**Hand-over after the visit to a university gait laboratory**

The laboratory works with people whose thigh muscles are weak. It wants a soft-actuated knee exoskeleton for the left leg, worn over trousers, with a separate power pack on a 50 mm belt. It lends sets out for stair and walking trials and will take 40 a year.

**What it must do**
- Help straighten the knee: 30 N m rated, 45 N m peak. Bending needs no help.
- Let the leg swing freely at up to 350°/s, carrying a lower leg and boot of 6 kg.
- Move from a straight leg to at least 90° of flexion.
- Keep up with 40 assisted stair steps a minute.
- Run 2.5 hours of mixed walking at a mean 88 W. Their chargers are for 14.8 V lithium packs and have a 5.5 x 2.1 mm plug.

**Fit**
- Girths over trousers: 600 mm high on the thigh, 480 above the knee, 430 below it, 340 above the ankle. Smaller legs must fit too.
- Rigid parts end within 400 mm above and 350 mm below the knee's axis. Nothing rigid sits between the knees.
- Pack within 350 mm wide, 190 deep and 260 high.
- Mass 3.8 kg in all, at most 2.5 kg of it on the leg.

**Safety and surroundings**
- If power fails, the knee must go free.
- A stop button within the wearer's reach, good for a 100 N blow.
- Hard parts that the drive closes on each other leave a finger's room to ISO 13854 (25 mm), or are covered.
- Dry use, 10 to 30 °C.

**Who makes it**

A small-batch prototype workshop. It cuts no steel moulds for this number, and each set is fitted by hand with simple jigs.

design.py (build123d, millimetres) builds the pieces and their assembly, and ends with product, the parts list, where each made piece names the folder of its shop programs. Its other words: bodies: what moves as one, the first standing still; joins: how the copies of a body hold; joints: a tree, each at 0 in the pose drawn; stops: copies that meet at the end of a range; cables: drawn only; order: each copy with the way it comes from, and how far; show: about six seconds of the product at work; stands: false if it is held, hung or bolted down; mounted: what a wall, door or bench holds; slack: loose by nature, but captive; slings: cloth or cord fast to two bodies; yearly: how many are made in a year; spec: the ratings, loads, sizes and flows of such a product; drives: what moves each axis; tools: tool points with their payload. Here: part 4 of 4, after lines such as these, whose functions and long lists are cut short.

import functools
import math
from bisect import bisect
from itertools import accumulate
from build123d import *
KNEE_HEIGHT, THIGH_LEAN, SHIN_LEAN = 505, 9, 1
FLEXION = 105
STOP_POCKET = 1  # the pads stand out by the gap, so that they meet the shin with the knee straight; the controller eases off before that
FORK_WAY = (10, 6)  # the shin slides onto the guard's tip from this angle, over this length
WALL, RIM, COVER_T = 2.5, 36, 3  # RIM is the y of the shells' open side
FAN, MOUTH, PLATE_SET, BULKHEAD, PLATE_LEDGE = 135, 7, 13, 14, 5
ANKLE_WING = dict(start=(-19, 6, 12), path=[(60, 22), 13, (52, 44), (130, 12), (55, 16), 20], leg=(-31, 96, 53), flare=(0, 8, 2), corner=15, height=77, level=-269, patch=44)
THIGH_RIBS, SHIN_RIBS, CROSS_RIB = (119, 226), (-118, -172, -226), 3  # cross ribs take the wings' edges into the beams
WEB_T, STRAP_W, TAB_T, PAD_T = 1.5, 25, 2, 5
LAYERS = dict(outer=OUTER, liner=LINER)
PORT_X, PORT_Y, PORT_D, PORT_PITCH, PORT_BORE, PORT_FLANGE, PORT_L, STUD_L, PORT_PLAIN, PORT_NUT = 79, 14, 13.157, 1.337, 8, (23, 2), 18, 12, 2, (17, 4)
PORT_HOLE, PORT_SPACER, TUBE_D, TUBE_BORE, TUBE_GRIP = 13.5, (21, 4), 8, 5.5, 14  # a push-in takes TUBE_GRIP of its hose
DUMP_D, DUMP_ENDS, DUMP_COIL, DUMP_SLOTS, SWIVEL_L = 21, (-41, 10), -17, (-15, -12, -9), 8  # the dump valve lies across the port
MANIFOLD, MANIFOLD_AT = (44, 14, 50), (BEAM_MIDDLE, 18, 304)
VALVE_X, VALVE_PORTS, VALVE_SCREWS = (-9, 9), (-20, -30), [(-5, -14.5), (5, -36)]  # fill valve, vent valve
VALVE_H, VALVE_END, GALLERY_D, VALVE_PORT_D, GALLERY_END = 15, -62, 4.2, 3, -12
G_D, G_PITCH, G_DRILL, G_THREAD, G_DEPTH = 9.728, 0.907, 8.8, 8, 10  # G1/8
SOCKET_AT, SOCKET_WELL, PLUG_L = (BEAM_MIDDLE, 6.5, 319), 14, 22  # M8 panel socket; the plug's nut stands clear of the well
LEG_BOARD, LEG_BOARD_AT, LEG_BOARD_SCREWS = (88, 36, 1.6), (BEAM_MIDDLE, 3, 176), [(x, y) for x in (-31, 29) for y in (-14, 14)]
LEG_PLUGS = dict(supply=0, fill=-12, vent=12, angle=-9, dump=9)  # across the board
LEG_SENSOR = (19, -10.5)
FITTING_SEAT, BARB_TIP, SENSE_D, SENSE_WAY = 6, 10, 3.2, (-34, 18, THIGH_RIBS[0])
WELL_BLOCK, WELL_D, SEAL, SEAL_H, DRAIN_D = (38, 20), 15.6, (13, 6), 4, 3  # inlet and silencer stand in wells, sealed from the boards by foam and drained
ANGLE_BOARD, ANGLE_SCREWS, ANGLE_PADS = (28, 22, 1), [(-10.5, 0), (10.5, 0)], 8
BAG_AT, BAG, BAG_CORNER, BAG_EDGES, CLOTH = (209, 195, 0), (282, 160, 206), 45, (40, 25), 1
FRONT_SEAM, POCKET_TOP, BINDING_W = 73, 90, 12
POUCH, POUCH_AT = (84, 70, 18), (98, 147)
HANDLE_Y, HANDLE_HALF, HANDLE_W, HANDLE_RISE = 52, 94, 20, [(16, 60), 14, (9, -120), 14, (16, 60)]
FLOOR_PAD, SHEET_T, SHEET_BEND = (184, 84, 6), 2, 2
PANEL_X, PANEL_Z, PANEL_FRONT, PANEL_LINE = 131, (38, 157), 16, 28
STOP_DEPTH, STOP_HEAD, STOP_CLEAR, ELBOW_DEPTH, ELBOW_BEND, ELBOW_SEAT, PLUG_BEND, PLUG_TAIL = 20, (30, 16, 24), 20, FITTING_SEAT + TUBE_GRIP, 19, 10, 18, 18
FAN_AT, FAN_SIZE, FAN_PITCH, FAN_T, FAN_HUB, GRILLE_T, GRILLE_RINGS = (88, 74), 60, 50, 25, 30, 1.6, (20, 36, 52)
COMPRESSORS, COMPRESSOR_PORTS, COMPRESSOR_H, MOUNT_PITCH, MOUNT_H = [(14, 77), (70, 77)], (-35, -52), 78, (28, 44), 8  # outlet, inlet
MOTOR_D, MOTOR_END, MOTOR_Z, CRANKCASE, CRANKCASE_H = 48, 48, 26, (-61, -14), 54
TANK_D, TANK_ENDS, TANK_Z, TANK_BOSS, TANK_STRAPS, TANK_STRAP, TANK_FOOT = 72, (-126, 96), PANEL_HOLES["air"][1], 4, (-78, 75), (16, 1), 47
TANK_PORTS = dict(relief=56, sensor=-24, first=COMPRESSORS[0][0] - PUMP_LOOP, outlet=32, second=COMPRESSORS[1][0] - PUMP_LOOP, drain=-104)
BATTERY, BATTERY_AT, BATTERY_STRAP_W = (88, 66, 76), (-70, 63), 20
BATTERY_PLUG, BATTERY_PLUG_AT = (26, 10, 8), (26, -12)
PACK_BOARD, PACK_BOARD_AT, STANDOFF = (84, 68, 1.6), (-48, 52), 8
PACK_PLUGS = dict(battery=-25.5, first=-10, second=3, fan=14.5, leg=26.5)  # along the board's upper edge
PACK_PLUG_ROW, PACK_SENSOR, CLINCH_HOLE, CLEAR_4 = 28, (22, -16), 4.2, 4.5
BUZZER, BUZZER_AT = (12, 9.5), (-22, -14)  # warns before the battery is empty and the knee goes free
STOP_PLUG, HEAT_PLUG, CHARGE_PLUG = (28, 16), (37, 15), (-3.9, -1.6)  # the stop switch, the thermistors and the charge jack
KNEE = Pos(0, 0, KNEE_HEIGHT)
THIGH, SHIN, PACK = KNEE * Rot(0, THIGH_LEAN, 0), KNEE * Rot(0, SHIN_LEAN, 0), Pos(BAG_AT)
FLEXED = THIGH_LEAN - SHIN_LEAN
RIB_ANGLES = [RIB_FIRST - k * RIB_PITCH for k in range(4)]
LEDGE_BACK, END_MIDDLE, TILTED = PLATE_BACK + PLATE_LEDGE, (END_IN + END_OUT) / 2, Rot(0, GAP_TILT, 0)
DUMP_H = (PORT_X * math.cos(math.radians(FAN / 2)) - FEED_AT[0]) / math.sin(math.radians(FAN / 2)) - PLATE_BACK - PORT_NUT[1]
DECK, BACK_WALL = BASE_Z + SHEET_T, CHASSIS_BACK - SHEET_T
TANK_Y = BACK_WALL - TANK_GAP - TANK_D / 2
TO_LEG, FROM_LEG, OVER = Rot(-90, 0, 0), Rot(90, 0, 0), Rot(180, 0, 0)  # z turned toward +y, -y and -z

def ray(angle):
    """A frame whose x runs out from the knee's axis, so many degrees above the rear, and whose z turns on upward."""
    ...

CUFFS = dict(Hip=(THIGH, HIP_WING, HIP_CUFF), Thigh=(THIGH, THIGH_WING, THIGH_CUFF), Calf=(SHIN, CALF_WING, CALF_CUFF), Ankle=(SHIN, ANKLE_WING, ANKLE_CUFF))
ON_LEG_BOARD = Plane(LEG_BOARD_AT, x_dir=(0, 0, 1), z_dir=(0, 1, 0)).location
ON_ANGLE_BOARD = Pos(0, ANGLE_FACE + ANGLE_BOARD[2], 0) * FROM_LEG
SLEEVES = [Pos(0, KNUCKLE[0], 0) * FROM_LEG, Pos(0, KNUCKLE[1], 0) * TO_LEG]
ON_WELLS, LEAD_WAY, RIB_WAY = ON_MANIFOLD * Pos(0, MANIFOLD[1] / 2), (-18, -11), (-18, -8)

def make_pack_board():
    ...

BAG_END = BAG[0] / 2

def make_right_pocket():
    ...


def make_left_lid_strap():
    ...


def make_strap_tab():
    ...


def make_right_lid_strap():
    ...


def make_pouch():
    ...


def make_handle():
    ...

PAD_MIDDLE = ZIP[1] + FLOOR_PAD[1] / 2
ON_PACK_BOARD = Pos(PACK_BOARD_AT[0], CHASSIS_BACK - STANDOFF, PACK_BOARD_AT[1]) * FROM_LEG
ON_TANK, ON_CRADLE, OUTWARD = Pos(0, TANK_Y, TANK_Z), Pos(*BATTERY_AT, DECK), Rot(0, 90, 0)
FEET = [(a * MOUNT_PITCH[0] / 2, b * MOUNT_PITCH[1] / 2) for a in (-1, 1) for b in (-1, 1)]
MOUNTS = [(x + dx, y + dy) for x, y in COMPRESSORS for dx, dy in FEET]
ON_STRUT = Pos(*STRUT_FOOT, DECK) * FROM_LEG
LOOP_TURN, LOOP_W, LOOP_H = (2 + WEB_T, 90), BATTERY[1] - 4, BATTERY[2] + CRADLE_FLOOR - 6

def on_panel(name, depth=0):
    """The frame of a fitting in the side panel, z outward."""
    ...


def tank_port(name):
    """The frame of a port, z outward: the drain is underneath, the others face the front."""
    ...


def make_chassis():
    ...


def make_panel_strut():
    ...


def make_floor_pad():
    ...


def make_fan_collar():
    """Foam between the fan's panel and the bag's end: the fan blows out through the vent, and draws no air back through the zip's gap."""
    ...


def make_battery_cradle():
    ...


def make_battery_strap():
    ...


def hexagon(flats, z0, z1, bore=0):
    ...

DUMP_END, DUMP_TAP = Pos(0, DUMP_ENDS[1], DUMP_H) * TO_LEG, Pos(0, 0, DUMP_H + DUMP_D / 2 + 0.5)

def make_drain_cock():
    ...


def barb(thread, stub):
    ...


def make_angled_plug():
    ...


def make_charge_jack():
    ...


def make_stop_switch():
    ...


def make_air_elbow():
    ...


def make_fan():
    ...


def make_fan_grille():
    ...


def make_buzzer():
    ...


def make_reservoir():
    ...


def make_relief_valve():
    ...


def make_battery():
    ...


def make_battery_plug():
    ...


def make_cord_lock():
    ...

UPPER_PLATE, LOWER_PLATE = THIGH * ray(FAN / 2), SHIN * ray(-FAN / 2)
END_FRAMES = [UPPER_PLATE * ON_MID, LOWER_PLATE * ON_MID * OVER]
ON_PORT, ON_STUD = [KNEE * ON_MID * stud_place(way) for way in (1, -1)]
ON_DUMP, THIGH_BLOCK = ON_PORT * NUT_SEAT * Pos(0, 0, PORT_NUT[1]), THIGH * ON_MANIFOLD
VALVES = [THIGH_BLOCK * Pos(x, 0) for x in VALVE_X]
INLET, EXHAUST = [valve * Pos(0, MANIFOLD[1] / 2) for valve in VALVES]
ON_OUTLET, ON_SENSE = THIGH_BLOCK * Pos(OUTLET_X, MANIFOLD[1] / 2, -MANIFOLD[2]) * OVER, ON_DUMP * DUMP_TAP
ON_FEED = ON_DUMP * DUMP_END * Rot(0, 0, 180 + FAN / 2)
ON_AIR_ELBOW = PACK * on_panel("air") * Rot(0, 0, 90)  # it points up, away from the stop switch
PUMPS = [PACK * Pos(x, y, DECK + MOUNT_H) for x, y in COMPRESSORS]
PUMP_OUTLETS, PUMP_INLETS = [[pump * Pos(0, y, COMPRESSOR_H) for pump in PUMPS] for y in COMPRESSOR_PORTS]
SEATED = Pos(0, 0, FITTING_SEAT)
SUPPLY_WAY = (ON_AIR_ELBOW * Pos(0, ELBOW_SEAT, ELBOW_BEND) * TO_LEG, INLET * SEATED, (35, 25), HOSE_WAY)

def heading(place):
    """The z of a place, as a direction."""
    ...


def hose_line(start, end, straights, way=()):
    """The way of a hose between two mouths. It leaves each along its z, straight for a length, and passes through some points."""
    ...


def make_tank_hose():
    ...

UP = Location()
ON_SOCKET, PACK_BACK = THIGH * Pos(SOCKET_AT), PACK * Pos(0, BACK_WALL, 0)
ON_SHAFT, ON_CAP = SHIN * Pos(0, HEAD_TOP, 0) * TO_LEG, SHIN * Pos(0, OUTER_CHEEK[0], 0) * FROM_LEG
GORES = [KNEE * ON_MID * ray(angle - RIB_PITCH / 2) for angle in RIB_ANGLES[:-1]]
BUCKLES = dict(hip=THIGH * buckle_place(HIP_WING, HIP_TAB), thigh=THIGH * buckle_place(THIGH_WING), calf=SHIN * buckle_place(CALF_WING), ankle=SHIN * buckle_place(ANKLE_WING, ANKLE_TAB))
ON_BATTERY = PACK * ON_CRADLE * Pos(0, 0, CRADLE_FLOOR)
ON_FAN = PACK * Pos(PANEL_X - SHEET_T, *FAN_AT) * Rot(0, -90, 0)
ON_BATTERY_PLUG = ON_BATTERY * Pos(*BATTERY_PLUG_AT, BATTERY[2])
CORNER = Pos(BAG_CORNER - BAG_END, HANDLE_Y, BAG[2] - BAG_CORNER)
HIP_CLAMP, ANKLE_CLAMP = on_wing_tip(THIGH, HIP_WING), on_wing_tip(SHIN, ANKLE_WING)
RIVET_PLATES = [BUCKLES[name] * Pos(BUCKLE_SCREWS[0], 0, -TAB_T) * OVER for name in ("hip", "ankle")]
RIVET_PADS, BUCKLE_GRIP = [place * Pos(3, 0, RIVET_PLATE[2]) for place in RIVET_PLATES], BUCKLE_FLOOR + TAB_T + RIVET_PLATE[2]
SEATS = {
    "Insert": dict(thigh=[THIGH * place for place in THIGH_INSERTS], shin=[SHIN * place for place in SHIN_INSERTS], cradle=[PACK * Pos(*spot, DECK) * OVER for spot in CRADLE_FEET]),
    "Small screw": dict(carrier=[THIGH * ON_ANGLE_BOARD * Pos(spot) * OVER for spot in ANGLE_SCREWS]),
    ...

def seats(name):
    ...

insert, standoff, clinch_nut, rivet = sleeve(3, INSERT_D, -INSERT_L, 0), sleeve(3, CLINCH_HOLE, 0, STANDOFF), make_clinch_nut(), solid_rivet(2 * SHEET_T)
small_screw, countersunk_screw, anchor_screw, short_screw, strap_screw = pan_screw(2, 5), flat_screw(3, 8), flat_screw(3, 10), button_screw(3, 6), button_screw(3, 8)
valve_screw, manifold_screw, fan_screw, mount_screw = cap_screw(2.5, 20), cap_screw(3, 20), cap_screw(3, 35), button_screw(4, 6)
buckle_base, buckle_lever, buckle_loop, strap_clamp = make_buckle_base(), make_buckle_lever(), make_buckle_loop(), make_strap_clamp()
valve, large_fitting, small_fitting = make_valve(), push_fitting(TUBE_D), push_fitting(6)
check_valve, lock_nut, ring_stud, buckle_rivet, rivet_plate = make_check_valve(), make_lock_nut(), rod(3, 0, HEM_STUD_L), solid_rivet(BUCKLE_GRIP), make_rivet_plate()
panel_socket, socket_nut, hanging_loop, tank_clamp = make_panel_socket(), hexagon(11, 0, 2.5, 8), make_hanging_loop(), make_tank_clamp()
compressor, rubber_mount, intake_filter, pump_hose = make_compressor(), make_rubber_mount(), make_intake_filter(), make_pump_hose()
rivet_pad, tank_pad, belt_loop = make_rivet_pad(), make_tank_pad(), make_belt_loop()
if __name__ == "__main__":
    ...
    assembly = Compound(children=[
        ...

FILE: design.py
        PACK * make_right_pocket(),  # Right pocket-1
        PACK * make_left_lid_strap(),  # Left lid strap-1
        PACK * make_right_lid_strap(),  # Right lid strap-1
        PACK * make_strap_tab(),  # Strap tab-1
        PACK * Pos(-BAG_END, *POUCH_AT) * Rot(0, -90, 0) * make_pouch(),  # Pouch-1
        PACK * Pos(-BAG_END - CLOTH, HANDLE_Y, POCKET_TOP) * Rot(0, -90, 0) * make_cord_lock(),  # Cord lock-1
        PACK * Pos(-HANDLE_HALF, HANDLE_Y, BAG[2]) * FROM_LEG * make_handle(),  # Handle-1
        PACK * CORNER * Rot(0, -40, 0) * Pos(5, 0, BAG_CORNER) * Rot(0, 0, 180) * FROM_LEG * hanging_loop,  # Hanging loop-1
        PACK * Pos(BAG_END, HANDLE_Y, BAG[2] - BAG_CORNER - 9) * Rot(0, 90, 0) * Rot(0, 0, 180) * FROM_LEG * hanging_loop,  # Hanging loop-2
        PACK * Pos(0, PAD_MIDDLE, CLOTH) * make_floor_pad(),  # Floor pad-1
        PACK * make_chassis(),  # Chassis-1
        PACK * ON_STRUT * make_panel_strut(),  # Panel strut-1
        *[PACK * Pos(*spot, DECK) * rubber_mount for spot in MOUNTS],  # Rubber mount
        *[place * compressor for place in PUMPS],  # Compressor
        *[place * check_valve for place in seats("Check valve")],  # Check valve
        *[place * SEATED * intake_filter for place in PUMP_INLETS],  # Intake filter
        *[Pos(x - COMPRESSORS[0][0], 0) * pump_hose for x, _ in COMPRESSORS],  # Pump hose
        make_tank_hose(),  # Tank hose-1
        PACK * ON_TANK * make_reservoir(),  # Reservoir-1
        *[Plane((PACK_BACK * Pos(x, 0, TANK_Z - TANK_FOOT - 5)).position, x_dir=(0, 0, 1), z_dir=(1, 0, 0)).location * tank_clamp for x in TANK_STRAPS],  # Tank clamp
        *[PACK_BACK * Pos(x, 0, TANK_Z) * FROM_LEG * tank_pad for x in TANK_STRAPS],  # Tank pad
        PACK * tank_port("relief") * make_relief_valve(),  # Relief valve-1
        PACK * tank_port("drain") * make_drain_cock(),  # Drain cock-1
        PACK * tank_port("sensor") * barb(G_D, 6.5),  # Tank barb-1
        PACK * ON_CRADLE * make_battery_cradle(),  # Battery cradle-1
        ON_BATTERY * make_battery(),  # Battery-1
        ON_BATTERY_PLUG * make_battery_plug(),  # Battery plug-1
        Plane((ON_BATTERY * Pos(0, 10 - LOOP_W / 2, BATTERY[2] + WEB_T)).position, x_dir=(0, 1, 0), z_dir=(-1, 0, 0)).location * make_battery_strap(),  # Battery strap-1
        PACK * ON_PACK_BOARD * make_pack_board(),  # Pack board-1
        PACK * ON_PACK_BOARD * Pos(*BUZZER_AT, PACK_BOARD[2]) * make_buzzer(),  # Buzzer-1
        ON_FAN * make_fan(),  # Fan-1
        PACK * Pos(PANEL_X, *FAN_AT) * OUTWARD * make_fan_grille(),  # Fan grille-1
        PACK * Plane.YZ.offset(PANEL_X - 0.5).location * make_fan_collar(),  # Fan collar-1
        PACK * on_panel("stop") * make_stop_switch(),  # Stop switch-1
        PACK * on_panel("stop", SHEET_T) * OVER * hexagon(19, 0, 3, 16),  # Switch nut-1
        PACK * on_panel("charge") * make_charge_jack(),  # Charge jack-1
        PACK * on_panel("socket") * make_angled_plug(),  # Angled plug-1
        ON_AIR_ELBOW * make_air_elbow(),  # Air elbow-1
        PACK * on_panel("air", SHEET_T) * OVER * hexagon(15, 0, 3, 12),  # Elbow nut-1
        *[place * insert for place in seats("Insert")],  # Insert
        *[place * small_screw for place in seats("Small screw")],  # Small screw
        *[place * countersunk_screw for place in seats("Countersunk screw")],  # Countersunk screw
        *[place * anchor_screw for place in seats("Anchor screw")],  # Anchor screw
        *[place * short_screw for place in seats("Short button screw")],  # Short button screw
        *[place * strap_screw for place in seats("Button screw")],  # Button screw
        *[place * rivet for place in seats("Rivet")],  # Rivet
        *[place * buckle_rivet for place in seats("Buckle rivet")],  # Buckle rivet
        *[place * ring_stud for place in seats("Ring stud")],  # Ring stud
        *[place * lock_nut for place in seats("Lock nut")],  # Lock nut
        *[place * strap_clamp for place in seats("Strap clamp")],  # Strap clamp
        *[place * valve_screw for place in seats("Valve screw")],  # Valve screw
        *[place * manifold_screw for place in seats("Manifold screw")],  # Manifold screw
        *[place * fan_screw for place in seats("Fan screw")],  # Fan screw
        *[place * mount_screw for place in seats("Mount screw")],  # Mount screw
        *[place * standoff for place in seats("Standoff")],  # Standoff
        *[place * clinch_nut for place in seats("Clinch nut")],  # Clinch nut
        *[place * large_fitting for place in seats("Large fitting")],  # Large fitting
        *[place * small_fitting for place in seats("Small fitting")],  # Small fitting
        *[place * panel_socket for place in seats("Panel socket")],  # Panel socket
        *[place * socket_nut for place in seats("Socket nut")],  # Socket nut
    ])


# ================================================================ the product
GREY, CLOTH_GREY, BLACK, KHAKI = "#7d828c paint", "#6f747e fabric", "#2b2b2e fabric", "#a39b72 fabric"


def made(material, finish, *names):
    return {name: {"folder": name.lower().replace(" ", "_"), "material": material, "finish": finish} for name in names}


def unit(name, material, finish, grams, *threads):
    return {"bought": name, "material": material, "finish": finish, "grams": grams, **({"threads": list(threads)} if threads else {})}


def thread(male, d, pitch, start, end, place=UP):
    return {"male": male, "d": d, "pitch": pitch, "from": (place * Pos(0, 0, start)).position, "to": (place * Pos(0, 0, end)).position}


def copies(name, *jobs):
    """The copies of a fastener that do some of its jobs."""
    all_jobs = [job for job, places in SEATS[name].items() for _ in places]
    return [f"{name}-{k}" for k, job in enumerate(all_jobs, 1) if job in jobs]


def numbered(name, *numbers):
    return [f"{name}-{k}" for k in numbers]


def panels(end, *layers):
    return [f"{end} {hand} {layer} panel-1" for layer in layers for hand in ("left", "right")]


def gores(k, *layers):
    return [f"{layer.capitalize()} gore-{k}" for layer in layers]


def seams(*layers):
    """What laps the gores at each rib."""
    return [panels("Upper", *layers), *[[f"{layer.capitalize()} tape-{k}" for layer in layers] for k in (1, 2)], panels("Lower", *layers)]


def sleeve_pieces(layer):
    """The pieces of a woven layer, from the top down."""
    return [copy for k, seam in enumerate(seams(layer)) for copy in (gores(k, layer) if k else []) + seam]


def kinds(names):
    return [name.rpartition("-")[0] for name in names]


def strap_tapes(*names):
    return [f"{name} {tape} tape-1" for name in names for tape in ("loop", "hook")]


def buckle(k):
    return [f"Buckle {part}-{k}" for part in ("base", "lever", "loop")]


def put(names, place=UP, travel=30):
    """A step in which copies come in along the z of a place."""
    return {"put": names if isinstance(names, list) else [names], "from": heading(place), "travel": travel}


def fit(name, job, travel=10, turn=UP):
    """The steps for the fasteners of one job; those that come the same way go in together."""
    ways = {}
    for copy, place in zip(copies(name, job), SEATS[name][job]):
        ways.setdefault(tuple(round(v, 3) for v in heading(place)), (place, []))[1].append(copy)
    return [put(names, place * turn, travel) for place, names in ways.values()]


def laid_in(name, how="threaded"):
    return {"put": [name], "in_place": how}


def group(name, first, *steps):
    return {"group": name, "steps": [{"put": [first]}, *steps]}


G_STUD, M5_STUD, M8_BARREL = thread(True, G_D, G_PITCH, 0, -6.5), thread(True, 5, 0.8, 0, -4), thread(True, 8, 1, 0, -8)
COUPLING_NUT, MAGNET = thread(False, 8, 1, 3, 8), "diametrically magnetised disc magnet 8 x 3, N35H"
BUCKLE, BLADDER = "lever buckle with wire loop for 25 mm webbing", ["Right bladder half-1", "Left bladder half-1"]
PIECES = {
    **made("PA12", GREY, "Thigh shell", "Shin shell", "Thigh cover", "Shin cover"),
    **made("PA12", "white plastic", "Battery cradle"),
    **made("aluminium 7075-T6", "aluminium", "End rib", "Middle rib"),
    **made("stainless steel 303", "stainless steel", "Knee shaft", "Pivot cap"),
    **made("aluminium 6061-T6", "aluminium", "Bearing sleeve", "Manifold"),
    **{name: {**piece, "threads": [thread(True, PORT_D, PORT_PITCH, length, PORT_PLAIN)]}
       for name, length in (("Air port", PORT_L), ("End stud", STUD_L)) for piece in made("aluminium 6061-T6", "aluminium", name).values()},
    **made("aluminium 5052-H32", "aluminium", "Upper end plate", "Lower end plate", "Clamp ring", "Chassis", "Panel strut", "Tank clamp"),
    **made("aluminium 5052-H32", "black anodised aluminium", "Strap clamp", "Rivet plate"),
    **made("acetal (POM)", "white plastic", "Rib bush", "Sensor carrier"),
    **made("rubber", "black rubber", "Stop pad", "Tank pad"),
    **made("fabric", CLOTH_GREY, *kinds(sleeve_pieces("outer"))),
    **made("fabric", "white fabric", *kinds(sleeve_pieces("liner")), "Strap tab"),
    **{name: {**piece, "flexible": True} for name, piece in made("PVC", "#80848c plastic", *kinds(BLADDER)).items()},
    **made("fabric", BLACK, "End tab", "Front patch", "Hip patch", "Ankle patch", "Hip tab", "Ankle tab", "Hip strap", "Thigh strap", "Calf strap", "Ankle strap", "Battery strap",
           "Front pocket", "Pocket binding", "Left pocket", "Right pocket", "Left lid strap", "Right lid strap", "Handle", "Hanging loop", "Belt loop"),
    **made("fabric", BLACK, *kinds(strap_tapes(*CUFFS))),
    **made("fabric", KHAKI, "Bag body", "Bag back", "Bag front", "Bag side panel", "Panel welt"),
    **made("fabric", "#6b3a22 fabric", "Pouch"),
    **made("foam", BLACK, "Front pad", "Hip pad", "Ankle pad", "Knee pad", "Beam pad", "Rivet pad", "Floor pad", "Fan collar", "Well seal"),
    **made("FR4", "green", "Leg board", "Angle board", "Pack board"),
    "Bearing outer ring": {"bought": "BEARING 6001"}, "Bearing inner ring": {"bought": "BEARING 6001"},
    "Magnet": unit(MAGNET, "mild steel S235", "nickel", 1.1), "Shim": unit("shim washer DIN 988 6 x 12 x 0.5", "stainless steel 304", "stainless steel", 0.3),
    # Pivot, shaft and mount screws go in with thread locker.
    "Pivot screw": {"bought": "ISO10642 M6x20", "finish": "stainless steel"}, "Countersunk screw": {"bought": "ISO10642 M3x8"}, "Anchor screw": {"bought": "ISO10642 M3x10"},
    "Short button screw": {"bought": "ISO7380 M3x6", "finish": "stainless steel"}, "Button screw": {"bought": "ISO7380 M3x8", "finish": "blackened steel"},
    "Fan screw": {"bought": "ISO4762 M3x35"}, "Mount screw": {"bought": "ISO7380 M4x6"}, "Small screw": {"bought": "ISO7045 M2x5"},
    "Valve screw": {"bought": "ISO4762 M2.5x20"}, "Manifold screw": {"bought": "ISO4762 M3x20"}, "Rivet": {"bought": "RIVET 3x4", "finish": "blackened steel"},
    "Insert": {"bought": "INSERT M3x5"}, "Standoff": {"bought": "STANDOFF M3x8"}, "Clinch nut": {"bought": "CLINCH M3"},
    "Buckle rivet": {"bought": "RIVET 3x5.5", "finish": "blackened steel"}, "Ring stud": {"bought": "STUD M3x10"}, "Lock nut": {"bought": "ISO10511 M3"},
    "Charge jack": {"bought": "JACK 5.5x2.1"},
    "Buckle base": unit(BUCKLE, "PA6", "#37373a plastic", 5), "Buckle lever": unit(BUCKLE, "PA6", "#4a4b50 plastic", 4), "Buckle loop": unit(BUCKLE, "stainless steel 304", "stainless steel", 5),
    "Port nut": unit("lock nut G1/4", "brass C360", "nickel", 4, thread(False, PORT_D, PORT_PITCH, 0, PORT_NUT[1])),
    "Port spacer": unit("nylon spacer 13.5 x 21 x 4", "PA6", "white plastic", 0.9),
    "Dump valve": unit("solenoid valve 2/2 normally open, balanced poppet, 12 V 4 W, 6.5 mm, 3 bar, with silencer, G1/4 swivel nut with seal, G1/8 and M5 ports on its inlet", "PBT-GF30", "black plastic", 85,
                       thread(False, PORT_D, PORT_PITCH, 0, SWIVEL_L), thread(False, G_D, G_PITCH, 0, -5.5, DUMP_END), thread(False, 5, 0.8, 0, -6, DUMP_TAP)),
    "Feed elbow": unit("banjo push-in elbow G1/8 for 8 mm hose, inner hexagon, with sealing ring", "brass C360", "nickel", 14, thread(True, G_D, G_PITCH, 0, -5)),
    "Feed hose": {**unit("polyurethane air hose 8 x 5.5, 10 bar, 150 long", "TPU", "blue plastic", 5), "tube": TUBE_D},
    "Tank hose": {**unit("polyurethane air hose 8 x 5.5, 10 bar, 120 long", "TPU", "blue plastic", 4), "tube": TUBE_D},
    "Supply hose": {**unit("polyurethane air hose 8 x 5.5, 10 bar, 1 m long", "TPU", "black plastic", 31), "tube": TUBE_D},
    "Pump hose": {**unit("PTFE hose 6 x 4, 10 bar, to 250 C, 180 long", "PTFE", "white plastic", 6.2), "tube": 6, "flexible": True},
    "Fill valve": unit("solenoid valve 2/2 normally closed, 12 V 2.5 W, 3 mm, 4 bar, with its gasket", "PBT-GF30", "black plastic", 42),
    "Vent valve": unit("solenoid valve 2/2 normally open, 12 V 2.5 W, 3 mm, holds 2 bar and lifts above it, with its gasket", "PBT-GF30", "black plastic", 42),
    "Silencer": unit("silencer G1/8, slotted", "HDPE", "black plastic", 3, G_STUD),
    "Large fitting": unit("push-in fitting G1/8 for 8 mm hose, inner hexagon, with sealing ring", "brass C360", "nickel", 11, G_STUD),
    "Small fitting": unit("all-metal push-in fitting G1/8 for 6 mm hose, inner hexagon, FKM seals, to 180 C", "brass C360", "nickel", 8, G_STUD),
    "Sensor barb": unit("barb M5 for 2 mm bore, with sealing ring", "brass C360", "brass", 2, M5_STUD),
    "Tank barb": unit("barb G1/8 for 2 mm bore, with sealing ring", "brass C360", "brass", 7, G_STUD),
    "Blanking plug": unit("blanking plug M5 with sealing ring", "brass C360", "nickel", 2, M5_STUD),
    "Panel socket": unit("M8 panel socket, 4 poles, 4 A, keyed", "brass C360", "nickel", 5, M8_BARREL, thread(True, 8, 1, 2, 8)),
    "Socket nut": unit("panel nut M8x1", "brass C360", "nickel", 1, thread(False, 8, 1, 0, 2.5)),
    "Straight plug": unit("M8 cable plug, 4 poles, 4 A, keyed, straight", "PA6", "black plastic", 6, COUPLING_NUT),
    "Angled plug": unit("M8 cable plug, 4 poles, 4 A, keyed, angled", "PA6", "black plastic", 7, COUPLING_NUT),
    "Compressor": unit("brushless piston compressor with driver and head thermistor, 14.8 V 160 W, 38 L/min free, 23 L/min at 2 bar and 17 L/min at 3 bar, 4 bar", "aluminium A380", "aluminium", 850,
                       *[thread(False, G_D, G_PITCH, 0, -G_THREAD, Pos(0, y, COMPRESSOR_H)) for y in COMPRESSOR_PORTS], *[thread(False, 4, 0.7, 0, 8, Pos(foot)) for foot in FEET]),
    "Rubber mount": unit("anti-vibration mount 12 x 8, M4 stud and socket", "rubber", "black rubber", 3, thread(True, 4, 0.7, MOUNT_H, MOUNT_H + 6), thread(False, 4, 0.7, 0, 5)),
    "Check valve": unit("all-metal angle check valve G1/8 with push-in for 6 mm hose, FKM seals, to 180 C", "brass C360", "nickel", 22, G_STUD),
    "Intake filter": unit("plug-in air filter, 6 mm stem, 40 micron", "PP", "black plastic", 4),
    "Reservoir": unit("air reservoir 0.8 L, 10 bar, six G1/8 ports", "aluminium 6061-T6", "aluminium", 225,
                      *[thread(False, G_D, G_PITCH, 0, -5.5, ON_TANK.inverse() * tank_port(name)) for name in TANK_PORTS]),
    "Relief valve": unit("relief valve G1/8, 3.5 bar", "brass C360", "brass", 22, G_STUD),
    "Drain cock": unit("drain cock G1/8 with a barb for 4 mm tube", "brass C360", "brass", 18, G_STUD),
    "Battery": unit("lithium-ion battery 4S3P of 21700 cells, 14.8 V 15 Ah 40 A with protection board and thermistor", "PVC", "blue plastic", 900),
    "Battery plug": unit("keyed latching plug, 2 poles of 35 A and 4 of 3 A", "PA6", "white plastic", 6),
    "Fan": unit("fan 60 x 25, 12 V 4.5 W, 18 L/s free, 135 Pa", "PBT-GF30", "black plastic", 65),
    "Fan grille": unit("wire finger guard, 60 mm", "mild steel S235", "nickel", 8),
    "Buzzer": unit("buzzer 12 x 9.5 for boards, 12 V 30 mA, 85 dB at 10 cm", "PBT-GF30", "black plastic", 2),
    "Stop switch": unit("latching stop switch 16 mm with 30 mm mushroom, normally closed, 24 V 3 A", "PA6", "red plastic", 22, thread(True, 16, 1, 0, -12)),
    "Switch nut": unit("panel nut M16x1", "brass C360", "nickel", 3, thread(False, 16, 1, 0, 3)),
    "Air elbow": unit("bulkhead push-in elbow M12x1 for 8 mm hose", "PBT-GF30", "black plastic", 18, thread(True, 12, 1, 0, -ELBOW_DEPTH)),
    "Elbow nut": unit("panel nut M12x1", "brass C360", "nickel", 2, thread(False, 12, 1, 0, 3)),
    "Zip": unit("nylon zip no. 8 with two sliders", "fabric", BLACK, 26),
    "Cord lock": unit("cord lock", "acetal (POM)", "black plastic", 1),
}

RIB_NAMES = ["End rib-1", "Middle rib-1", "Middle rib-2", "End rib-2"]
CHAIN = ["thigh", "rib 1", "rib 2", "rib 3", "rib 4", "shin"]
SEAMS = seams(*LAYERS)
SEGMENTS = [SEAMS[0], *[gores(k, *LAYERS) for k in (1, 2, 3)], SEAMS[-1]]
SHIN_JOBS = ("shin", "shin_cover", "shin_straps", "shaft")
BODIES = {
    "thigh": ["Thigh shell-1"],
    "shin": ["Shin shell-1", "Shin cover-1", "Knee shaft-1", "Pivot cap-1", "Pivot screw-1", "Shim-1", "Magnet-1", *numbered("Bearing inner ring", 1, 2), "Rib bush-2",
             "Lower end plate-1", "Clamp ring-2", "End stud-1", "Port spacer-2", "Port nut-2", "End tab-2",
             "Front patch-2", "Ankle patch-1", "Ankle tab-1", "Calf strap-1", "Ankle strap-1", *strap_tapes("Calf", "Ankle"),
             *buckle(3), *buckle(4), "Front pad-2", "Ankle pad-1", "Beam pad-2", "Rivet plate-2", "Rivet pad-2",
             *[copy for name in SEATS for copy in copies(name, *SHIN_JOBS)]],
    # Each piece of cloth is counted to a rib that it lies on, and the bladder, which folds with all of them, to a middle one.
    **{f"rib {k}": [name, *SEGMENTS[k - 1], *(SEAMS[k - 1] if k > 1 else []), *(BLADDER if k == 2 else [])] for k, name in enumerate(RIB_NAMES, 1)},
}


def joined(how, first, *others):
    return [[first, other, how] for other in others]


JOINS = [
    # The knurled inserts are melted in
    *joined("press", "Thigh shell-1", *copies("Insert", "thigh")), *joined("press", "Shin shell-1", *copies("Insert", "shin")),
    *joined("press", "Battery cradle-1", *copies("Insert", "cradle")), *joined("press", "Chassis-1", *copies("Standoff", "pack"), *copies("Clinch nut", "tank")),
    *joined("press", "Upper end plate-1", *copies("Clinch nut", "thigh")), *joined("press", "Lower end plate-1", *copies("Clinch nut", "shin")),
    # The pads hold by hook-and-loop tape
    *joined("glue", "Thigh shell-1", *numbered("Bearing sleeve", 1, 2), *numbered("Stop pad", 1, 2), "End tab-1", "Front patch-1", "Hip patch-1", "Front pad-1", "Hip pad-1"),
    *joined("glue", "Shin shell-1", "End tab-2", "Front patch-2", "Ankle patch-1", "Front pad-2", "Ankle pad-1"),
    *joined("glue", "Thigh cover-1", "Knee pad-1", "Beam pad-1"), ["Shin cover-1", "Beam pad-2", "glue"], ["Knee shaft-1", "Magnet-1", "glue"],
    *[[f"Rivet plate-{k}", f"Rivet pad-{k}", "glue"] for k in (1, 2)], ["Manifold-1", "Well seal-1", "glue"],
    *[[f"Bearing sleeve-{k}", f"Bearing outer ring-{k}", "press"] for k in (1, 2)],
    # Each gore is lapped 8 by a tape or by two end panels. Outer sleeve and liner are sewn apart, empty and open at both ends.
    *[[gore, lap, "sew"] for layer in LAYERS for k in (1, 2, 3) for gore in gores(k, layer) for seam in seams(layer)[k - 1:k + 1] for lap in seam],
    *[[*panels(end, layer), "sew"] for layer in LAYERS for end in ("Upper", "Lower")],
    # Each rib is bonded in its tunnel between outer layer and liner.
    *[[name, lap, "glue"] for name, seam in zip(RIB_NAMES, SEAMS) for lap in seam],
    # The studs' flanges are bonded into the open halves of the bladder; one high-frequency stroke then welds the flat fin, with both electrodes outside.
    ["Air port-1", BLADDER[0], "glue"], ["End stud-1", BLADDER[1], "glue"], [*BLADDER, "weld"],
    *joined("press", "Clamp ring-1", *copies("Ring stud", "thigh")), *joined("press", "Clamp ring-2", *copies("Ring stud", "shin")),
    ["Battery-1", "Battery plug-1", "glue"], ["Pack board-1", "Buzzer-1", "glue"],  # the buzzer is soldered
    *joined("press", "Feed hose-1", "Feed elbow-1", "Large fitting-2"),
    *joined("press", "Supply hose-1", "Large fitting-1", "Air elbow-1"), *joined("press", "Tank hose-1", "Large fitting-3", "Air elbow-1"),
    *[join for k in (1, 2) for join in joined("press", f"Pump hose-{k}", f"Check valve-{k}", copies("Small fitting", f"pump {k}")[0])],
    *[[copies("Small fitting", f"pump {k}")[1], f"Intake filter-{k}", "press"] for k in (1, 2)],
    *[[f"{name} strap-1", f"Buckle loop-{k}", "linked"] for k, name in enumerate(("Hip", "Thigh", "Calf", "Ankle"), 1)],
    *[[f"{name} strap-1", tape, "sew"] for name in CUFFS for tape in strap_tapes(name)],
    *[[rivet, base, "stake"] for name, job, base in (("Buckle rivet", "thigh", "Rivet plate-1"), ("Buckle rivet", "shin", "Rivet plate-2"), ("Rivet", "strut", "Chassis-1")) for rivet in copies(name, job)],
    *joined("sew", "Zip-1", "Bag body-1", "Bag front-1", "Bag side panel-1"), *joined("sew", "Bag side panel-1", "Right lid strap-1", "Panel welt-1"),
    *joined("sew", "Bag front-1", "Bag side panel-1", "Front pocket-1", "Left lid strap-1"), ["Front pocket-1", "Pocket binding-1", "sew"],
    *joined("sew", "Bag back-1", *numbered("Belt loop", 1, 2)), *joined("sew", "Bag body-1", "Bag back-1", "Left pocket-1", "Right pocket-1", "Pouch-1", "Handle-1", *numbered("Hanging loop", 1, 2)),
    ["Left lid strap-1", "Strap tab-1", "sew"], ["Left pocket-1", "Cord lock-1", "sew"],
    *joined("glue", "Chassis-1", "Floor pad-1", "Fan collar-1", *numbered("Tank pad", 1, 2)),
    # Hook-and-loop tape holds the floor pad in the bag and closes the battery's strap
    ["Floor pad-1", "Bag body-1", "glue"], *joined("tie", "Battery strap-1", "Battery-1", "Battery cradle-1"),
]

REAR, INSIDE, DOWN = KNEE * ray(-5) * OUTWARD, TO_LEG, OVER
ORDER = [
    {"put": ["Thigh shell-1"]}, *fit("Insert", "thigh"),
    *[step for k, place in enumerate(SLEEVES, 1) for step in (put(f"Bearing sleeve-{k}", THIGH * place), put([f"Bearing outer ring-{k}", f"Bearing inner ring-{k}"], THIGH * place))],
    {"put": numbered("Stop pad", 1, 2), "path": [-(STOP_POCKET + 0.1) * heading(THIGH * TILTED), [0, 90, 0]]},
    # The shin slides onto the guard's tip fully bent, and is then turned straight.
    group("shin", "Shin shell-1", *fit("Insert", "shin")),
    {"put": ["@shin"], "turn": {"at": KNEE.position, "axis": [0, -1, 0], "angle": FLEXION - FLEXED - 0.5},
     "path": [heading(THIGH * ray(angle) * OUTWARD) * length for angle, length in (FORK_WAY, (-12, 120))]},
    group("upper plate", "Upper end plate-1", *fit("Clinch nut", "thigh")), group("lower plate", "Lower end plate-1", *fit("Clinch nut", "shin")),
    *[group(f"clamp ring {k}", f"Clamp ring-{k}", *fit("Ring stud", limb, 15, OVER)) for k, limb in enumerate(("thigh", "shin"), 1)],
    # The bladder is welded and leak-tested whole, and both sleeves are sewn before anything goes into them.
    group("lower half", BLADDER[1], {"put": ["End stud-1"], "path": [-(STUD_L + 1) * heading(ON_STUD), [0, 60, 0]]}),
    group("bladder", BLADDER[0], {"put": ["Air port-1"], "path": [-(PORT_L + 1) * heading(ON_PORT), [0, -60, 0]]}, put("@lower half", FROM_LEG)),
    *[group(f"{layer} sleeve", sleeve_pieces(layer)[0], *[laid_in(name, "wound") for name in sleeve_pieces(layer)[1:]]) for layer in LAYERS],
    # The limp outer sleeve is worked over the ribs, stem by stem, and the liner drawn through them; their hems are turned in over the rings, which a jig holds.
    # The rolled bladder then goes in through a ring's window.
    group("bellows", RIB_NAMES[0], *[put(name, place * OVER) for name, place in zip(RIB_NAMES[1:], GORES)],
          *[put(f"@clamp ring {k}", place) for k, place in enumerate(END_FRAMES, 1)], laid_in("@outer sleeve"), laid_in("@liner sleeve"), laid_in("@bladder"),
          *[step for k, (end, limb, place) in enumerate((("upper", "thigh", ON_PORT), ("lower", "shin", ON_STUD)), 1)
            for step in (put(f"Port spacer-{k}", place), put(f"@{end} plate", place), *fit("Lock nut", limb), put(f"Port nut-{k}", place))],
          put("Dump valve-1", ON_PORT), put("Sensor barb-1", ON_SENSE), put("Rib bush-1", FROM_LEG), put("Rib bush-2", INSIDE)),
    put("@bellows", REAR, 150),
    group("shaft", "Knee shaft-1", put("Magnet-1", ON_SHAFT)), put("@shaft", ON_SHAFT, 85), *fit("Countersunk screw", "shaft"), put("Shim-1", ON_CAP), put("Pivot cap-1", ON_CAP), put("Pivot screw-1", ON_CAP),
    *fit("Countersunk screw", "thigh"), *fit("Countersunk screw", "shin"), put("End tab-1", UPPER_PLATE * OUTWARD), put("End tab-2", LOWER_PLATE * OUTWARD),
    *fit("Panel socket", "thigh", 25), *fit("Socket nut", "thigh"),
    put("Leg board-1", INSIDE, 50), *fit("Short button screw", "leg_board", 40),
    group("valve block", "Manifold-1", put(["Fill valve-1", "Vent valve-1"], FROM_LEG), *fit("Valve screw", "thigh", 25), *fit("Large fitting", "outlet"),
          put("Blanking plug-1", THIGH * OUTWARD), put("Well seal-1", THIGH)),
    {"put": ["@valve block"], "path": [(SEAL_H - SEAL[1]) * heading(THIGH), [0, 50, 0]]}, *fit("Manifold screw", "thigh", 25), *fit("Large fitting", "inlet", 30), put("Silencer-1", THIGH),
    put("Feed elbow-1", ON_FEED), laid_in("Feed hose-1"),

    group("hip buckle", "Hip tab-1", put(buckle(1), BUCKLES["hip"]), put("Rivet plate-1", RIVET_PLATES[0]), *fit("Buckle rivet", "thigh"), put("Rivet pad-1", RIVET_PADS[0])), put("@hip buckle", INSIDE),
    group("ankle buckle", "Ankle tab-1", put(buckle(4), BUCKLES["ankle"]), put("Rivet plate-2", RIVET_PLATES[1]), *fit("Buckle rivet", "shin"), put("Rivet pad-2", RIVET_PADS[1])), put("@ankle buckle", INSIDE),
    group("sensor", "Sensor carrier-1", put("Angle board-1", INSIDE), *fit("Small screw", "carrier")), put("@sensor", INSIDE),
    put("Thigh cover-1", INSIDE, 60), *fit("Countersunk screw", "thigh_cover"), *fit("Anchor screw", "thigh"), *fit("Button screw", "carrier"),
    put("Shin cover-1", INSIDE, 60), *fit("Countersunk screw", "shin_cover"), *fit("Anchor screw", "shin"),
    put("Front patch-1", BUCKLES["thigh"]), *fit("Short button screw", "thigh"), put(buckle(2), BUCKLES["thigh"]), *fit("Button screw", "thigh"),
    put("Front patch-2", BUCKLES["calf"]), *fit("Short button screw", "shin"), put(buckle(3), BUCKLES["calf"]), *fit("Button screw", "shin"),
    put("Hip patch-1", HIP_CLAMP), put("Ankle patch-1", ANKLE_CLAMP),
    put([*numbered("Front pad", 1, 2), "Knee pad-1"], INSIDE, 80), put("Hip pad-1", THIGH * OUTWARD * OVER, 60), put("Ankle pad-1", SHIN * OUTWARD * OVER, 50),
    # The tapes are sewn to the straps beforehand, and the roots of thigh and calf strap go in with the covers; they stand here, where the straps are laid round
    *[laid_in(copy) for name in CUFFS for copy in (f"{name} strap-1", *strap_tapes(name))], put("Beam pad-1", INSIDE, 20), put("Beam pad-2", INSIDE, 20),
    *fit("Strap clamp", "thigh"), *fit("Button screw", "thigh_straps"), *fit("Strap clamp", "shin"), *fit("Button screw", "shin_straps"), put("Straight plug-1", THIGH),
]
PACK_ORDER = [
    group("cradle", "Battery cradle-1", *fit("Insert", "cradle"), put("Battery-1"), laid_in("Battery strap-1"), put("Battery plug-1")),
    group("tank", "Reservoir-1", *fit("Large fitting", "tank"), *fit("Check valve", "tank"), put(["Relief valve-1", "Tank barb-1"], FROM_LEG), put("Drain cock-1", DOWN)),
    *[group(f"compressor {k}", f"Compressor-{k}", put(numbered("Rubber mount", *range(4 * k - 3, 4 * k + 1)), DOWN), *fit("Small fitting", f"pump {k}"), put(f"Intake filter-{k}")) for k in (1, 2)],
    group("board", "Pack board-1", put("Buzzer-1", FROM_LEG)),
    group("works", "Chassis-1", put("Panel strut-1", FROM_LEG), *fit("Rivet", "strut"), *fit("Standoff", "pack", turn=OVER), *fit("Clinch nut", "tank"),
          put("Fan-1", ON_FAN), put("Fan grille-1", OUTWARD), *fit("Fan screw", "pack", 40), *fit("Lock nut", "fan"),
          put(["Charge jack-1", "Panel socket-2", "Air elbow-1"], OUTWARD, 40), put("Elbow nut-1", ON_FAN), *fit("Socket nut", "pack", 15),
          put("@board", FROM_LEG), *fit("Short button screw", "pack_board"),
          put(numbered("Tank pad", 1, 2), FROM_LEG), put("@tank", FROM_LEG, 130), put(numbered("Tank clamp", 1, 2), FROM_LEG, 130), *fit("Short button screw", "tank"),
          *[put(f"@compressor {k}", FROM_LEG, 130) for k in (1, 2)], *fit("Mount screw", "pack"), *[laid_in(name) for name in ("Pump hose-1", "Pump hose-2", "Tank hose-1")],
          put("@cradle", FROM_LEG, 80), *fit("Short button screw", "cradle"), put("Floor pad-1", DOWN), put("Fan collar-1", OUTWARD)),
    group("lid", "Bag front-1", put("Bag side panel-1", OUTWARD), put("Zip-1", INSIDE),
          *[put(name, FROM_LEG) for name in ("Front pocket-1", "Pocket binding-1", "Panel welt-1", "Left lid strap-1", "Right lid strap-1", "Strap tab-1")]),
    group("pack", "Bag body-1", put("Bag back-1", INSIDE), put(numbered("Belt loop", 1, 2), INSIDE), put("Left pocket-1", ON_FAN), put(["Pouch-1", "Cord lock-1"], ON_FAN), put(["Right pocket-1", "Hanging loop-2"], OUTWARD), put(["Handle-1", "Hanging loop-1"]),
          put("@works", FROM_LEG, 130), put("Stop switch-1", OUTWARD, 40), put("Switch nut-1", ON_FAN, 20), put("@lid", FROM_LEG, 60), put("Angled plug-1", OUTWARD)),
]

X, Y, Z = Vector(1, 0, 0), Vector(0, 1, 0), Vector(0, 0, 1)
LEG_FACE, PACK_FACE = THIGH * ON_LEG_BOARD * Pos(0, 0, LEG_BOARD[2]), PACK * ON_PACK_BOARD * Pos(0, 0, PACK_BOARD[2])
PLUS, MINUS = ["red plastic"], ["black plastic"]
PAIR, FOUR = PLUS + MINUS, [*PLUS, *MINUS, "green plastic", "yellow plastic"]


def lead(d, finishes, *points):
    """Cores side by side through points (frame, spot, direction); a fourth item says which way they are spread, if not along x."""
    def core(shift):
        return [["thigh", (frame * Pos(Vector(spot) + (across or [X])[0] * shift)).position, (frame * Pos(way)).position - frame.position] for frame, spot, way, *across in points]
    return [{"d": d, "finish": finish, "through": core((k - (len(finishes) - 1) / 2) * (d + 0.1))} for k, finish in enumerate(finishes)]


def beside_hose(share):
    """A point of the leg cable, which is tied along the supply hose."""
    line = hose_line(*SUPPLY_WAY)
    return UP, line @ share + (line % share).cross(2 * X + Z).cross(line % share).normalized() * TUBE_D, line % share


def leg_plug(name, way=1):
    """A lead's end in a side-entry plug at the leg board's upper (1) or lower (-1) edge."""
    return LEG_FACE, (way * (LEG_BOARD[0] / 2 - 3), LEG_PLUGS[name], 2.4), -way * X, Y


def pack_plug(name, shift=0):
    return PACK_FACE, (PACK_PLUGS[name] + shift, PACK_PLUG_ROW, 1), -Z


def heat_plug(pair):
    return PACK_FACE, (HEAT_PLUG[0], HEAT_PLUG[1] + 5 * pair, 1), -Z, Y


def panel_back(name, depth, way=1, shift=0):
    return PACK * on_panel(name), (0, shift, -depth), way * Z, -X


def terminal(x):
    """A lead's way from its pole of the battery up through the plug."""
    return [(ON_BATTERY_PLUG, (x, 0, z), Z, Y) for z in (0, BATTERY_PLUG[2])]


# Rails and circuits
#   14.8 V, 23 A: battery (40 A) -> pack board J1 (XT60) -> 30 A fuse -> relay K1 (30 A).
#   Stop switch, 0.08 A: on J6 (JST PH, which no other lead of the pack fits), in series with K1's coil. It cuts compressors and valves together; the knee then vents.
#   Compressors with their own drivers, 14.8 V 10.8 A each: pack board Q1 and Q2, on J2 and J3 (XT30); they hold the reservoir between 2 and 3 bar, read by a 5 bar sensor.
#   Buzzer, 12 V 0.03 A: regulator U5 and switch Q4, on the pack board. A shunt at the 30 A fuse counts the charge, and the buzzer sounds from 15%, or from 13 V under load, since an aged battery holds less than is counted.
#   Fan, 12 V 0.4 A: regulator U5 and switch Q3, on J4 (JST XH). Thermistors of battery and both heads: J7; the compressors' duty is cut back from 50 C at the cells or 100 C at a head.
#   14.8 V, 0.8 A, fused at 1.5 A, and CAN, with a crystal at each end: pack board J5 -> panel socket -> leg cable -> thigh socket -> leg board J1.
#   Fill and vent valve, 12 V 0.2 A each, and dump valve, 0.33 A: leg board Q1, Q2 and Q3, pulsed at 80%, on J2, J3 and J5. The 2 bar sensor's tube comes from the bellows' port.
#   3.3 V, 50 mA: a regulator on the leg and the pack board, for controller, CAN, pressure and inertial sensors; leg board J4 -> angle board (supply and I2C).
#   Charging, 16.8 V 2 A: charge jack -> pack board J8 (JST VH) -> 3 A fuse -> 30 A fuse, ahead of the relay -> the battery's protection board.
LEAD_X, LEAD_Y = sum(LEAD_WAY) / 2, RIM - 2
CABLES = [
    *lead(5, ["black rubber"], (PACK * on_panel("socket"), (0, PLUG_TAIL, PLUG_BEND), Y), (PACK, (151, 68, 142), Z), (PACK, (153, 64, 190), Z),
          *[beside_hose(share) for share in (0.2, 0.35, 0.5, 0.65, 0.8, 0.87)], (ON_SOCKET, (0, 0, 36), -Z), (ON_SOCKET, (0, 0, PLUG_L), -Z)),
    # In the thigh
    *lead(1.1, FOUR, (ON_SOCKET, (0, 0, -10), -Z, Y), (THIGH_BLOCK, (0, -9, VALVE_END), -Z, Y), leg_plug("supply")),
    *[core for valve, name in zip(VALVES, ("fill", "vent")) for core in lead(1.2, PAIR, (valve, (0, -VALVE_H / 2, VALVE_END), -Z), leg_plug(name))],
    *lead(1, FOUR, (THIGH * ON_ANGLE_BOARD, (-3, ANGLE_PADS + 1, -0.5), (-0.5, 1, 0)), *[(THIGH, (LEAD_X, LEAD_Y, z), Z) for z in (22, THIGH_RIBS[0] + 2)],
          (THIGH, (LEAD_X - 2, 20, 126), -Y), leg_plug("angle", -1)),
    *lead(1.2, PAIR, (ON_DUMP, (DUMP_D / 2 - 1, DUMP_COIL - 6, DUMP_H), X, Z), (THIGH, (-8, -2, 110), Y), (THIGH, (-13, 25, 110), Y), (THIGH, (-10, LEAD_Y, THIGH_RIBS[0]), Z),
          (THIGH, (-3, 33, 126), X, -Z), (THIGH, (3, 20, 125), -Y), leg_plug("dump", -1)),
    *lead(SENSE_D, ["clear"], (ON_SENSE, (0, 0, BARB_TIP), Z), (THIGH, SENSE_WAY, (0.15, 0.25, 1)), (THIGH, (-21, 25, 178), Z), (LEG_FACE, (*LEG_SENSOR, 4), -Z)),
    # In the pack; the battery's leads are of 2.5 mm2 in silicone, the compressors' of 1.5
    *lead(3.6, PLUS, *terminal(-3), (PACK, (-51, 64, 114), (-0.3, 1, 0.1)), (PACK, (-66, 104, 97), (-0.2, 1, -0.6)), pack_plug("battery", 3.6)),
    *lead(3.6, MINUS, *terminal(-9), (PACK, (-57, 64, 114), (-0.3, 1, 0.1)), (PACK, (-73, 104, 97), (-0.2, 1, -0.6)), pack_plug("battery", -3.6)),
    *lead(1.2, PAIR, panel_back("stop", STOP_DEPTH, -1), (PACK, (101, 114, 114), -Z), (PACK, (84, 116, 86), -X, Y), (PACK, (-4, 112, 71), -X, Y), (PACK_FACE, (*STOP_PLUG, 1), -Z)),
    *lead(1.6, PAIR, (PACK_FACE, (*CHARGE_PLUG, 1), Z), (PACK, (-36, 110, 60), (1, -0.5, 1), Y), (PACK, (0, 88, 88), (1, -0.5, 0.5), Y),
          (PACK, (80, 56, 106), X, Y), (PACK, (102, 42, 101), (0.2, -1, -0.2)), panel_back("charge", 13)),
    *lead(1, PAIR, *terminal(4), (PACK, (-30, 68, 106), (0.4, 1, -0.2)), (PACK, (-20, 100, 66), (0.2, 1, -0.5), Z), heat_plug(-1)),
    *lead(2.4, PAIR, (PUMPS[0], (0, MOTOR_END, MOTOR_Z), Y), (PACK, (12, 139, 58), Z), (PACK, (2, 116, 78), (-0.8, -1, 0)), (PACK, (-42, 106, 78), -X, Y), pack_plug("first")),
    *lead(2.4, PAIR, (PUMPS[1], (0, MOTOR_END, MOTOR_Z), Y), (PACK, (66, 139, 58), Z), (PACK, (36, 124, 84), (-1, -0.3, 0.1), Y), (PACK, (-32, 114, 85), -X, Y), pack_plug("second")),
    *[core for k, pump in enumerate(PUMPS) for core in lead(1, PAIR, (pump, (0, CRANKCASE[1] - 0.5, COMPRESSOR_H - 6), Y), (PACK, (6 * k - 6, 96, 76), (-0.5, 1, -0.4), Z),
                                                            (PACK, (-10, 116, 67 + 8 * k), Y, Z), heat_plug(k))],
    *lead(1.2, PAIR, (ON_FAN, (0, FAN_SIZE / 2, FAN_T / 2), Y, Z), (PACK, (100, 132, 82), -X, Y), (PACK, (-24, 127, 93), -X, Y), pack_plug("fan")),
    *lead(1.1, FOUR, panel_back("socket", 10, -1), (PACK, (101, 52, 112), (-0.2, 1, -0.3), Z), (PACK, (76, 98, 94), -X, Y), (PACK, (-6, 116, 92), -X, Y), pack_plug("leg")),
    *lead(SENSE_D, ["clear"], (PACK * tank_port("sensor"), (0, 0, BARB_TIP), Z), (PACK, (-21, 44, 124), -Z), (PACK, (-18, 56, 78), (0, 0.5, -1)), (PACK, (-19, 104, 37), (-0.2, 1, -0.1)), (PACK_FACE, (*PACK_SENSOR, 4), -Z)),
    # The condensate runs out through the left vent, where a finger reaches the cock
    *lead(4, ["clear"], (PACK * Pos(TANK_PORTS["drain"], TANK_Y, TANK_Z - TANK_D / 2 - TANK_BOSS), (-12, 0, -12), -X), (PACK, (-BAG_END, TANK_Y - 4, FAN_AT[1] + 8), -X)),
]

KNEE_AXIS = dict(type="hinge", at=KNEE.position, axis=[0, -1, 0])
RIB_SHARES = [(FAN / 2 + SHIN_LEAN + angle) / (FAN - FLEXED) for angle in RIB_ANGLES]  # how much of the bellows lies below each rib
RIB_BASES = ["shin", "shin", "thigh", "thigh"]  # the bushes turn freely; one is counted to each limb, and each rib's angle is measured from the farther one


def bend_to(angle, seconds):
    return {"move": {"knee": angle, **{f"rib {k}": round(angle * ((limb == "thigh") - share), 1) for k, (share, limb) in enumerate(zip(RIB_SHARES, RIB_BASES), 1)}}, "seconds": seconds}


product = {
    "name": "Soft actuated knee exoskeleton with power pack",
    "yearly": 40,
    "pieces": PIECES,
    "bodies": BODIES,
    "joins": JOINS,
    "joints": [{"name": "knee", "on": "thigh", "moves": "shin", **KNEE_AXIS, "range": [-FLEXED, FLEXION - FLEXED]},
               *[{"name": name, "on": limb, "moves": name, **KNEE_AXIS, "slack": True} for name, limb in zip(CHAIN[1:-1], RIB_BASES)]],
    "stops": [{"joint": "knee", "at": -FLEXED, "between": ["Shin shell-1", "Stop pad-1"]},
              {"joint": "knee", "at": FLEXION - FLEXED, "between": ["Shin shell-1", "Thigh shell-1"]}],
    "slings": [[copy, above, below] for segment, above, below in zip(SEGMENTS, CHAIN, CHAIN[1:]) for copy in segment] + [[half, "thigh", "shin"] for half in BLADDER],
    # Pressure lays the film against the liner, which has 3,700 mm2 on an arm of 79 where it gives least: 29 N m a bar, so 30 N m at 1.1 bar and 45 N m at 1.6 bar.
    # The cloth is cut for 140 degrees and the straight knee opens 135, so this holds to the stop.
    # A stair step of 55 degrees takes 1.0 L of free air at rated torque, so 45 steps a minute take the 46 L/min that the compressors give at 2 bar: 99 W adiabatic from 320 W.
    # A step at peak torque takes 1.4 L: 1.1 from the reservoir between 3 and 1.6 bar, and 0.3 from the compressors meanwhile.
    # Pulses of the vent valve ease the torque down, 1 N m in 10 ms, and let the knee bend under load at up to 200 degrees a second.
    # The dump valve opens for a free swing, and passes its 1.8 L/s at 0.04 bar.
    "drives": [{"joint": "knee", "by": ["Upper end plate-1", "Lower end plate-1"], "rated": 30, "peak": 45, "speed": 350, "brake": False}],
    # The wearer's lower leg and boot, as a load in the ankle's cuff
    "tools": [{"on": "Ankle strap-1", "at": (SHIN * Pos(*ANKLE_WING["leg"][:2], ANKLE_WING["level"])).position, "payload_kg": 6}],
    "cables": CABLES,
    "order": [*ORDER, *PACK_ORDER, put("@pack", OUTWARD, 100), laid_in("Supply hose-1")],
    "show": [bend_to(51, 1.6), bend_to(-4, 1), bend_to(51, 1.6), bend_to(-4, 1), bend_to(0, 0.6)],
    "stands": False,
    "mounted": ["Hip strap-1", "Thigh strap-1"],
    # The watts are the mean of a mixed walk, with the compressors on for a quarter of the time. Stairs take 330, which the fan's 10 L/s carry off 24 K warmer.
    "spec": {"grams": 3800, "volts": 14.8, "watts": 88, "run_hours": 2.5,
             "loads": [{"joint": "knee", "newton_metres": 45}, {"in": "Reservoir-1", "bar": 3.5}, {"on": "Upper end plate-1", "newtons": 640, "way": heading(UPPER_PLATE)},
                       {"on": "Stop switch-1", "newtons": 100, "way": [-1, 0, 0]}],
             "flows": [{"of": "air", "bar": 1.6, "in": (THIGH_BLOCK * Pos(0, MANIFOLD[1] / 2, VALVE_PORTS[1])).position, "out": (ON_PORT * Pos(0, 0, -PORT_FLANGE[1] - 3)).position, "bore": 3},
                       {"of": "air", "bar": 3.5, "in": (PUMP_OUTLETS[0] * SEATED).position, "out": (INLET * Pos(0, 0, -15)).position, "bore": 3},
                       {"of": "air", "bar": 1.6, "in": (VALVES[1] * Pos(0, 1, VALVE_PORTS[0])).position, "out": EXHAUST.position, "bore": 3}]},
}
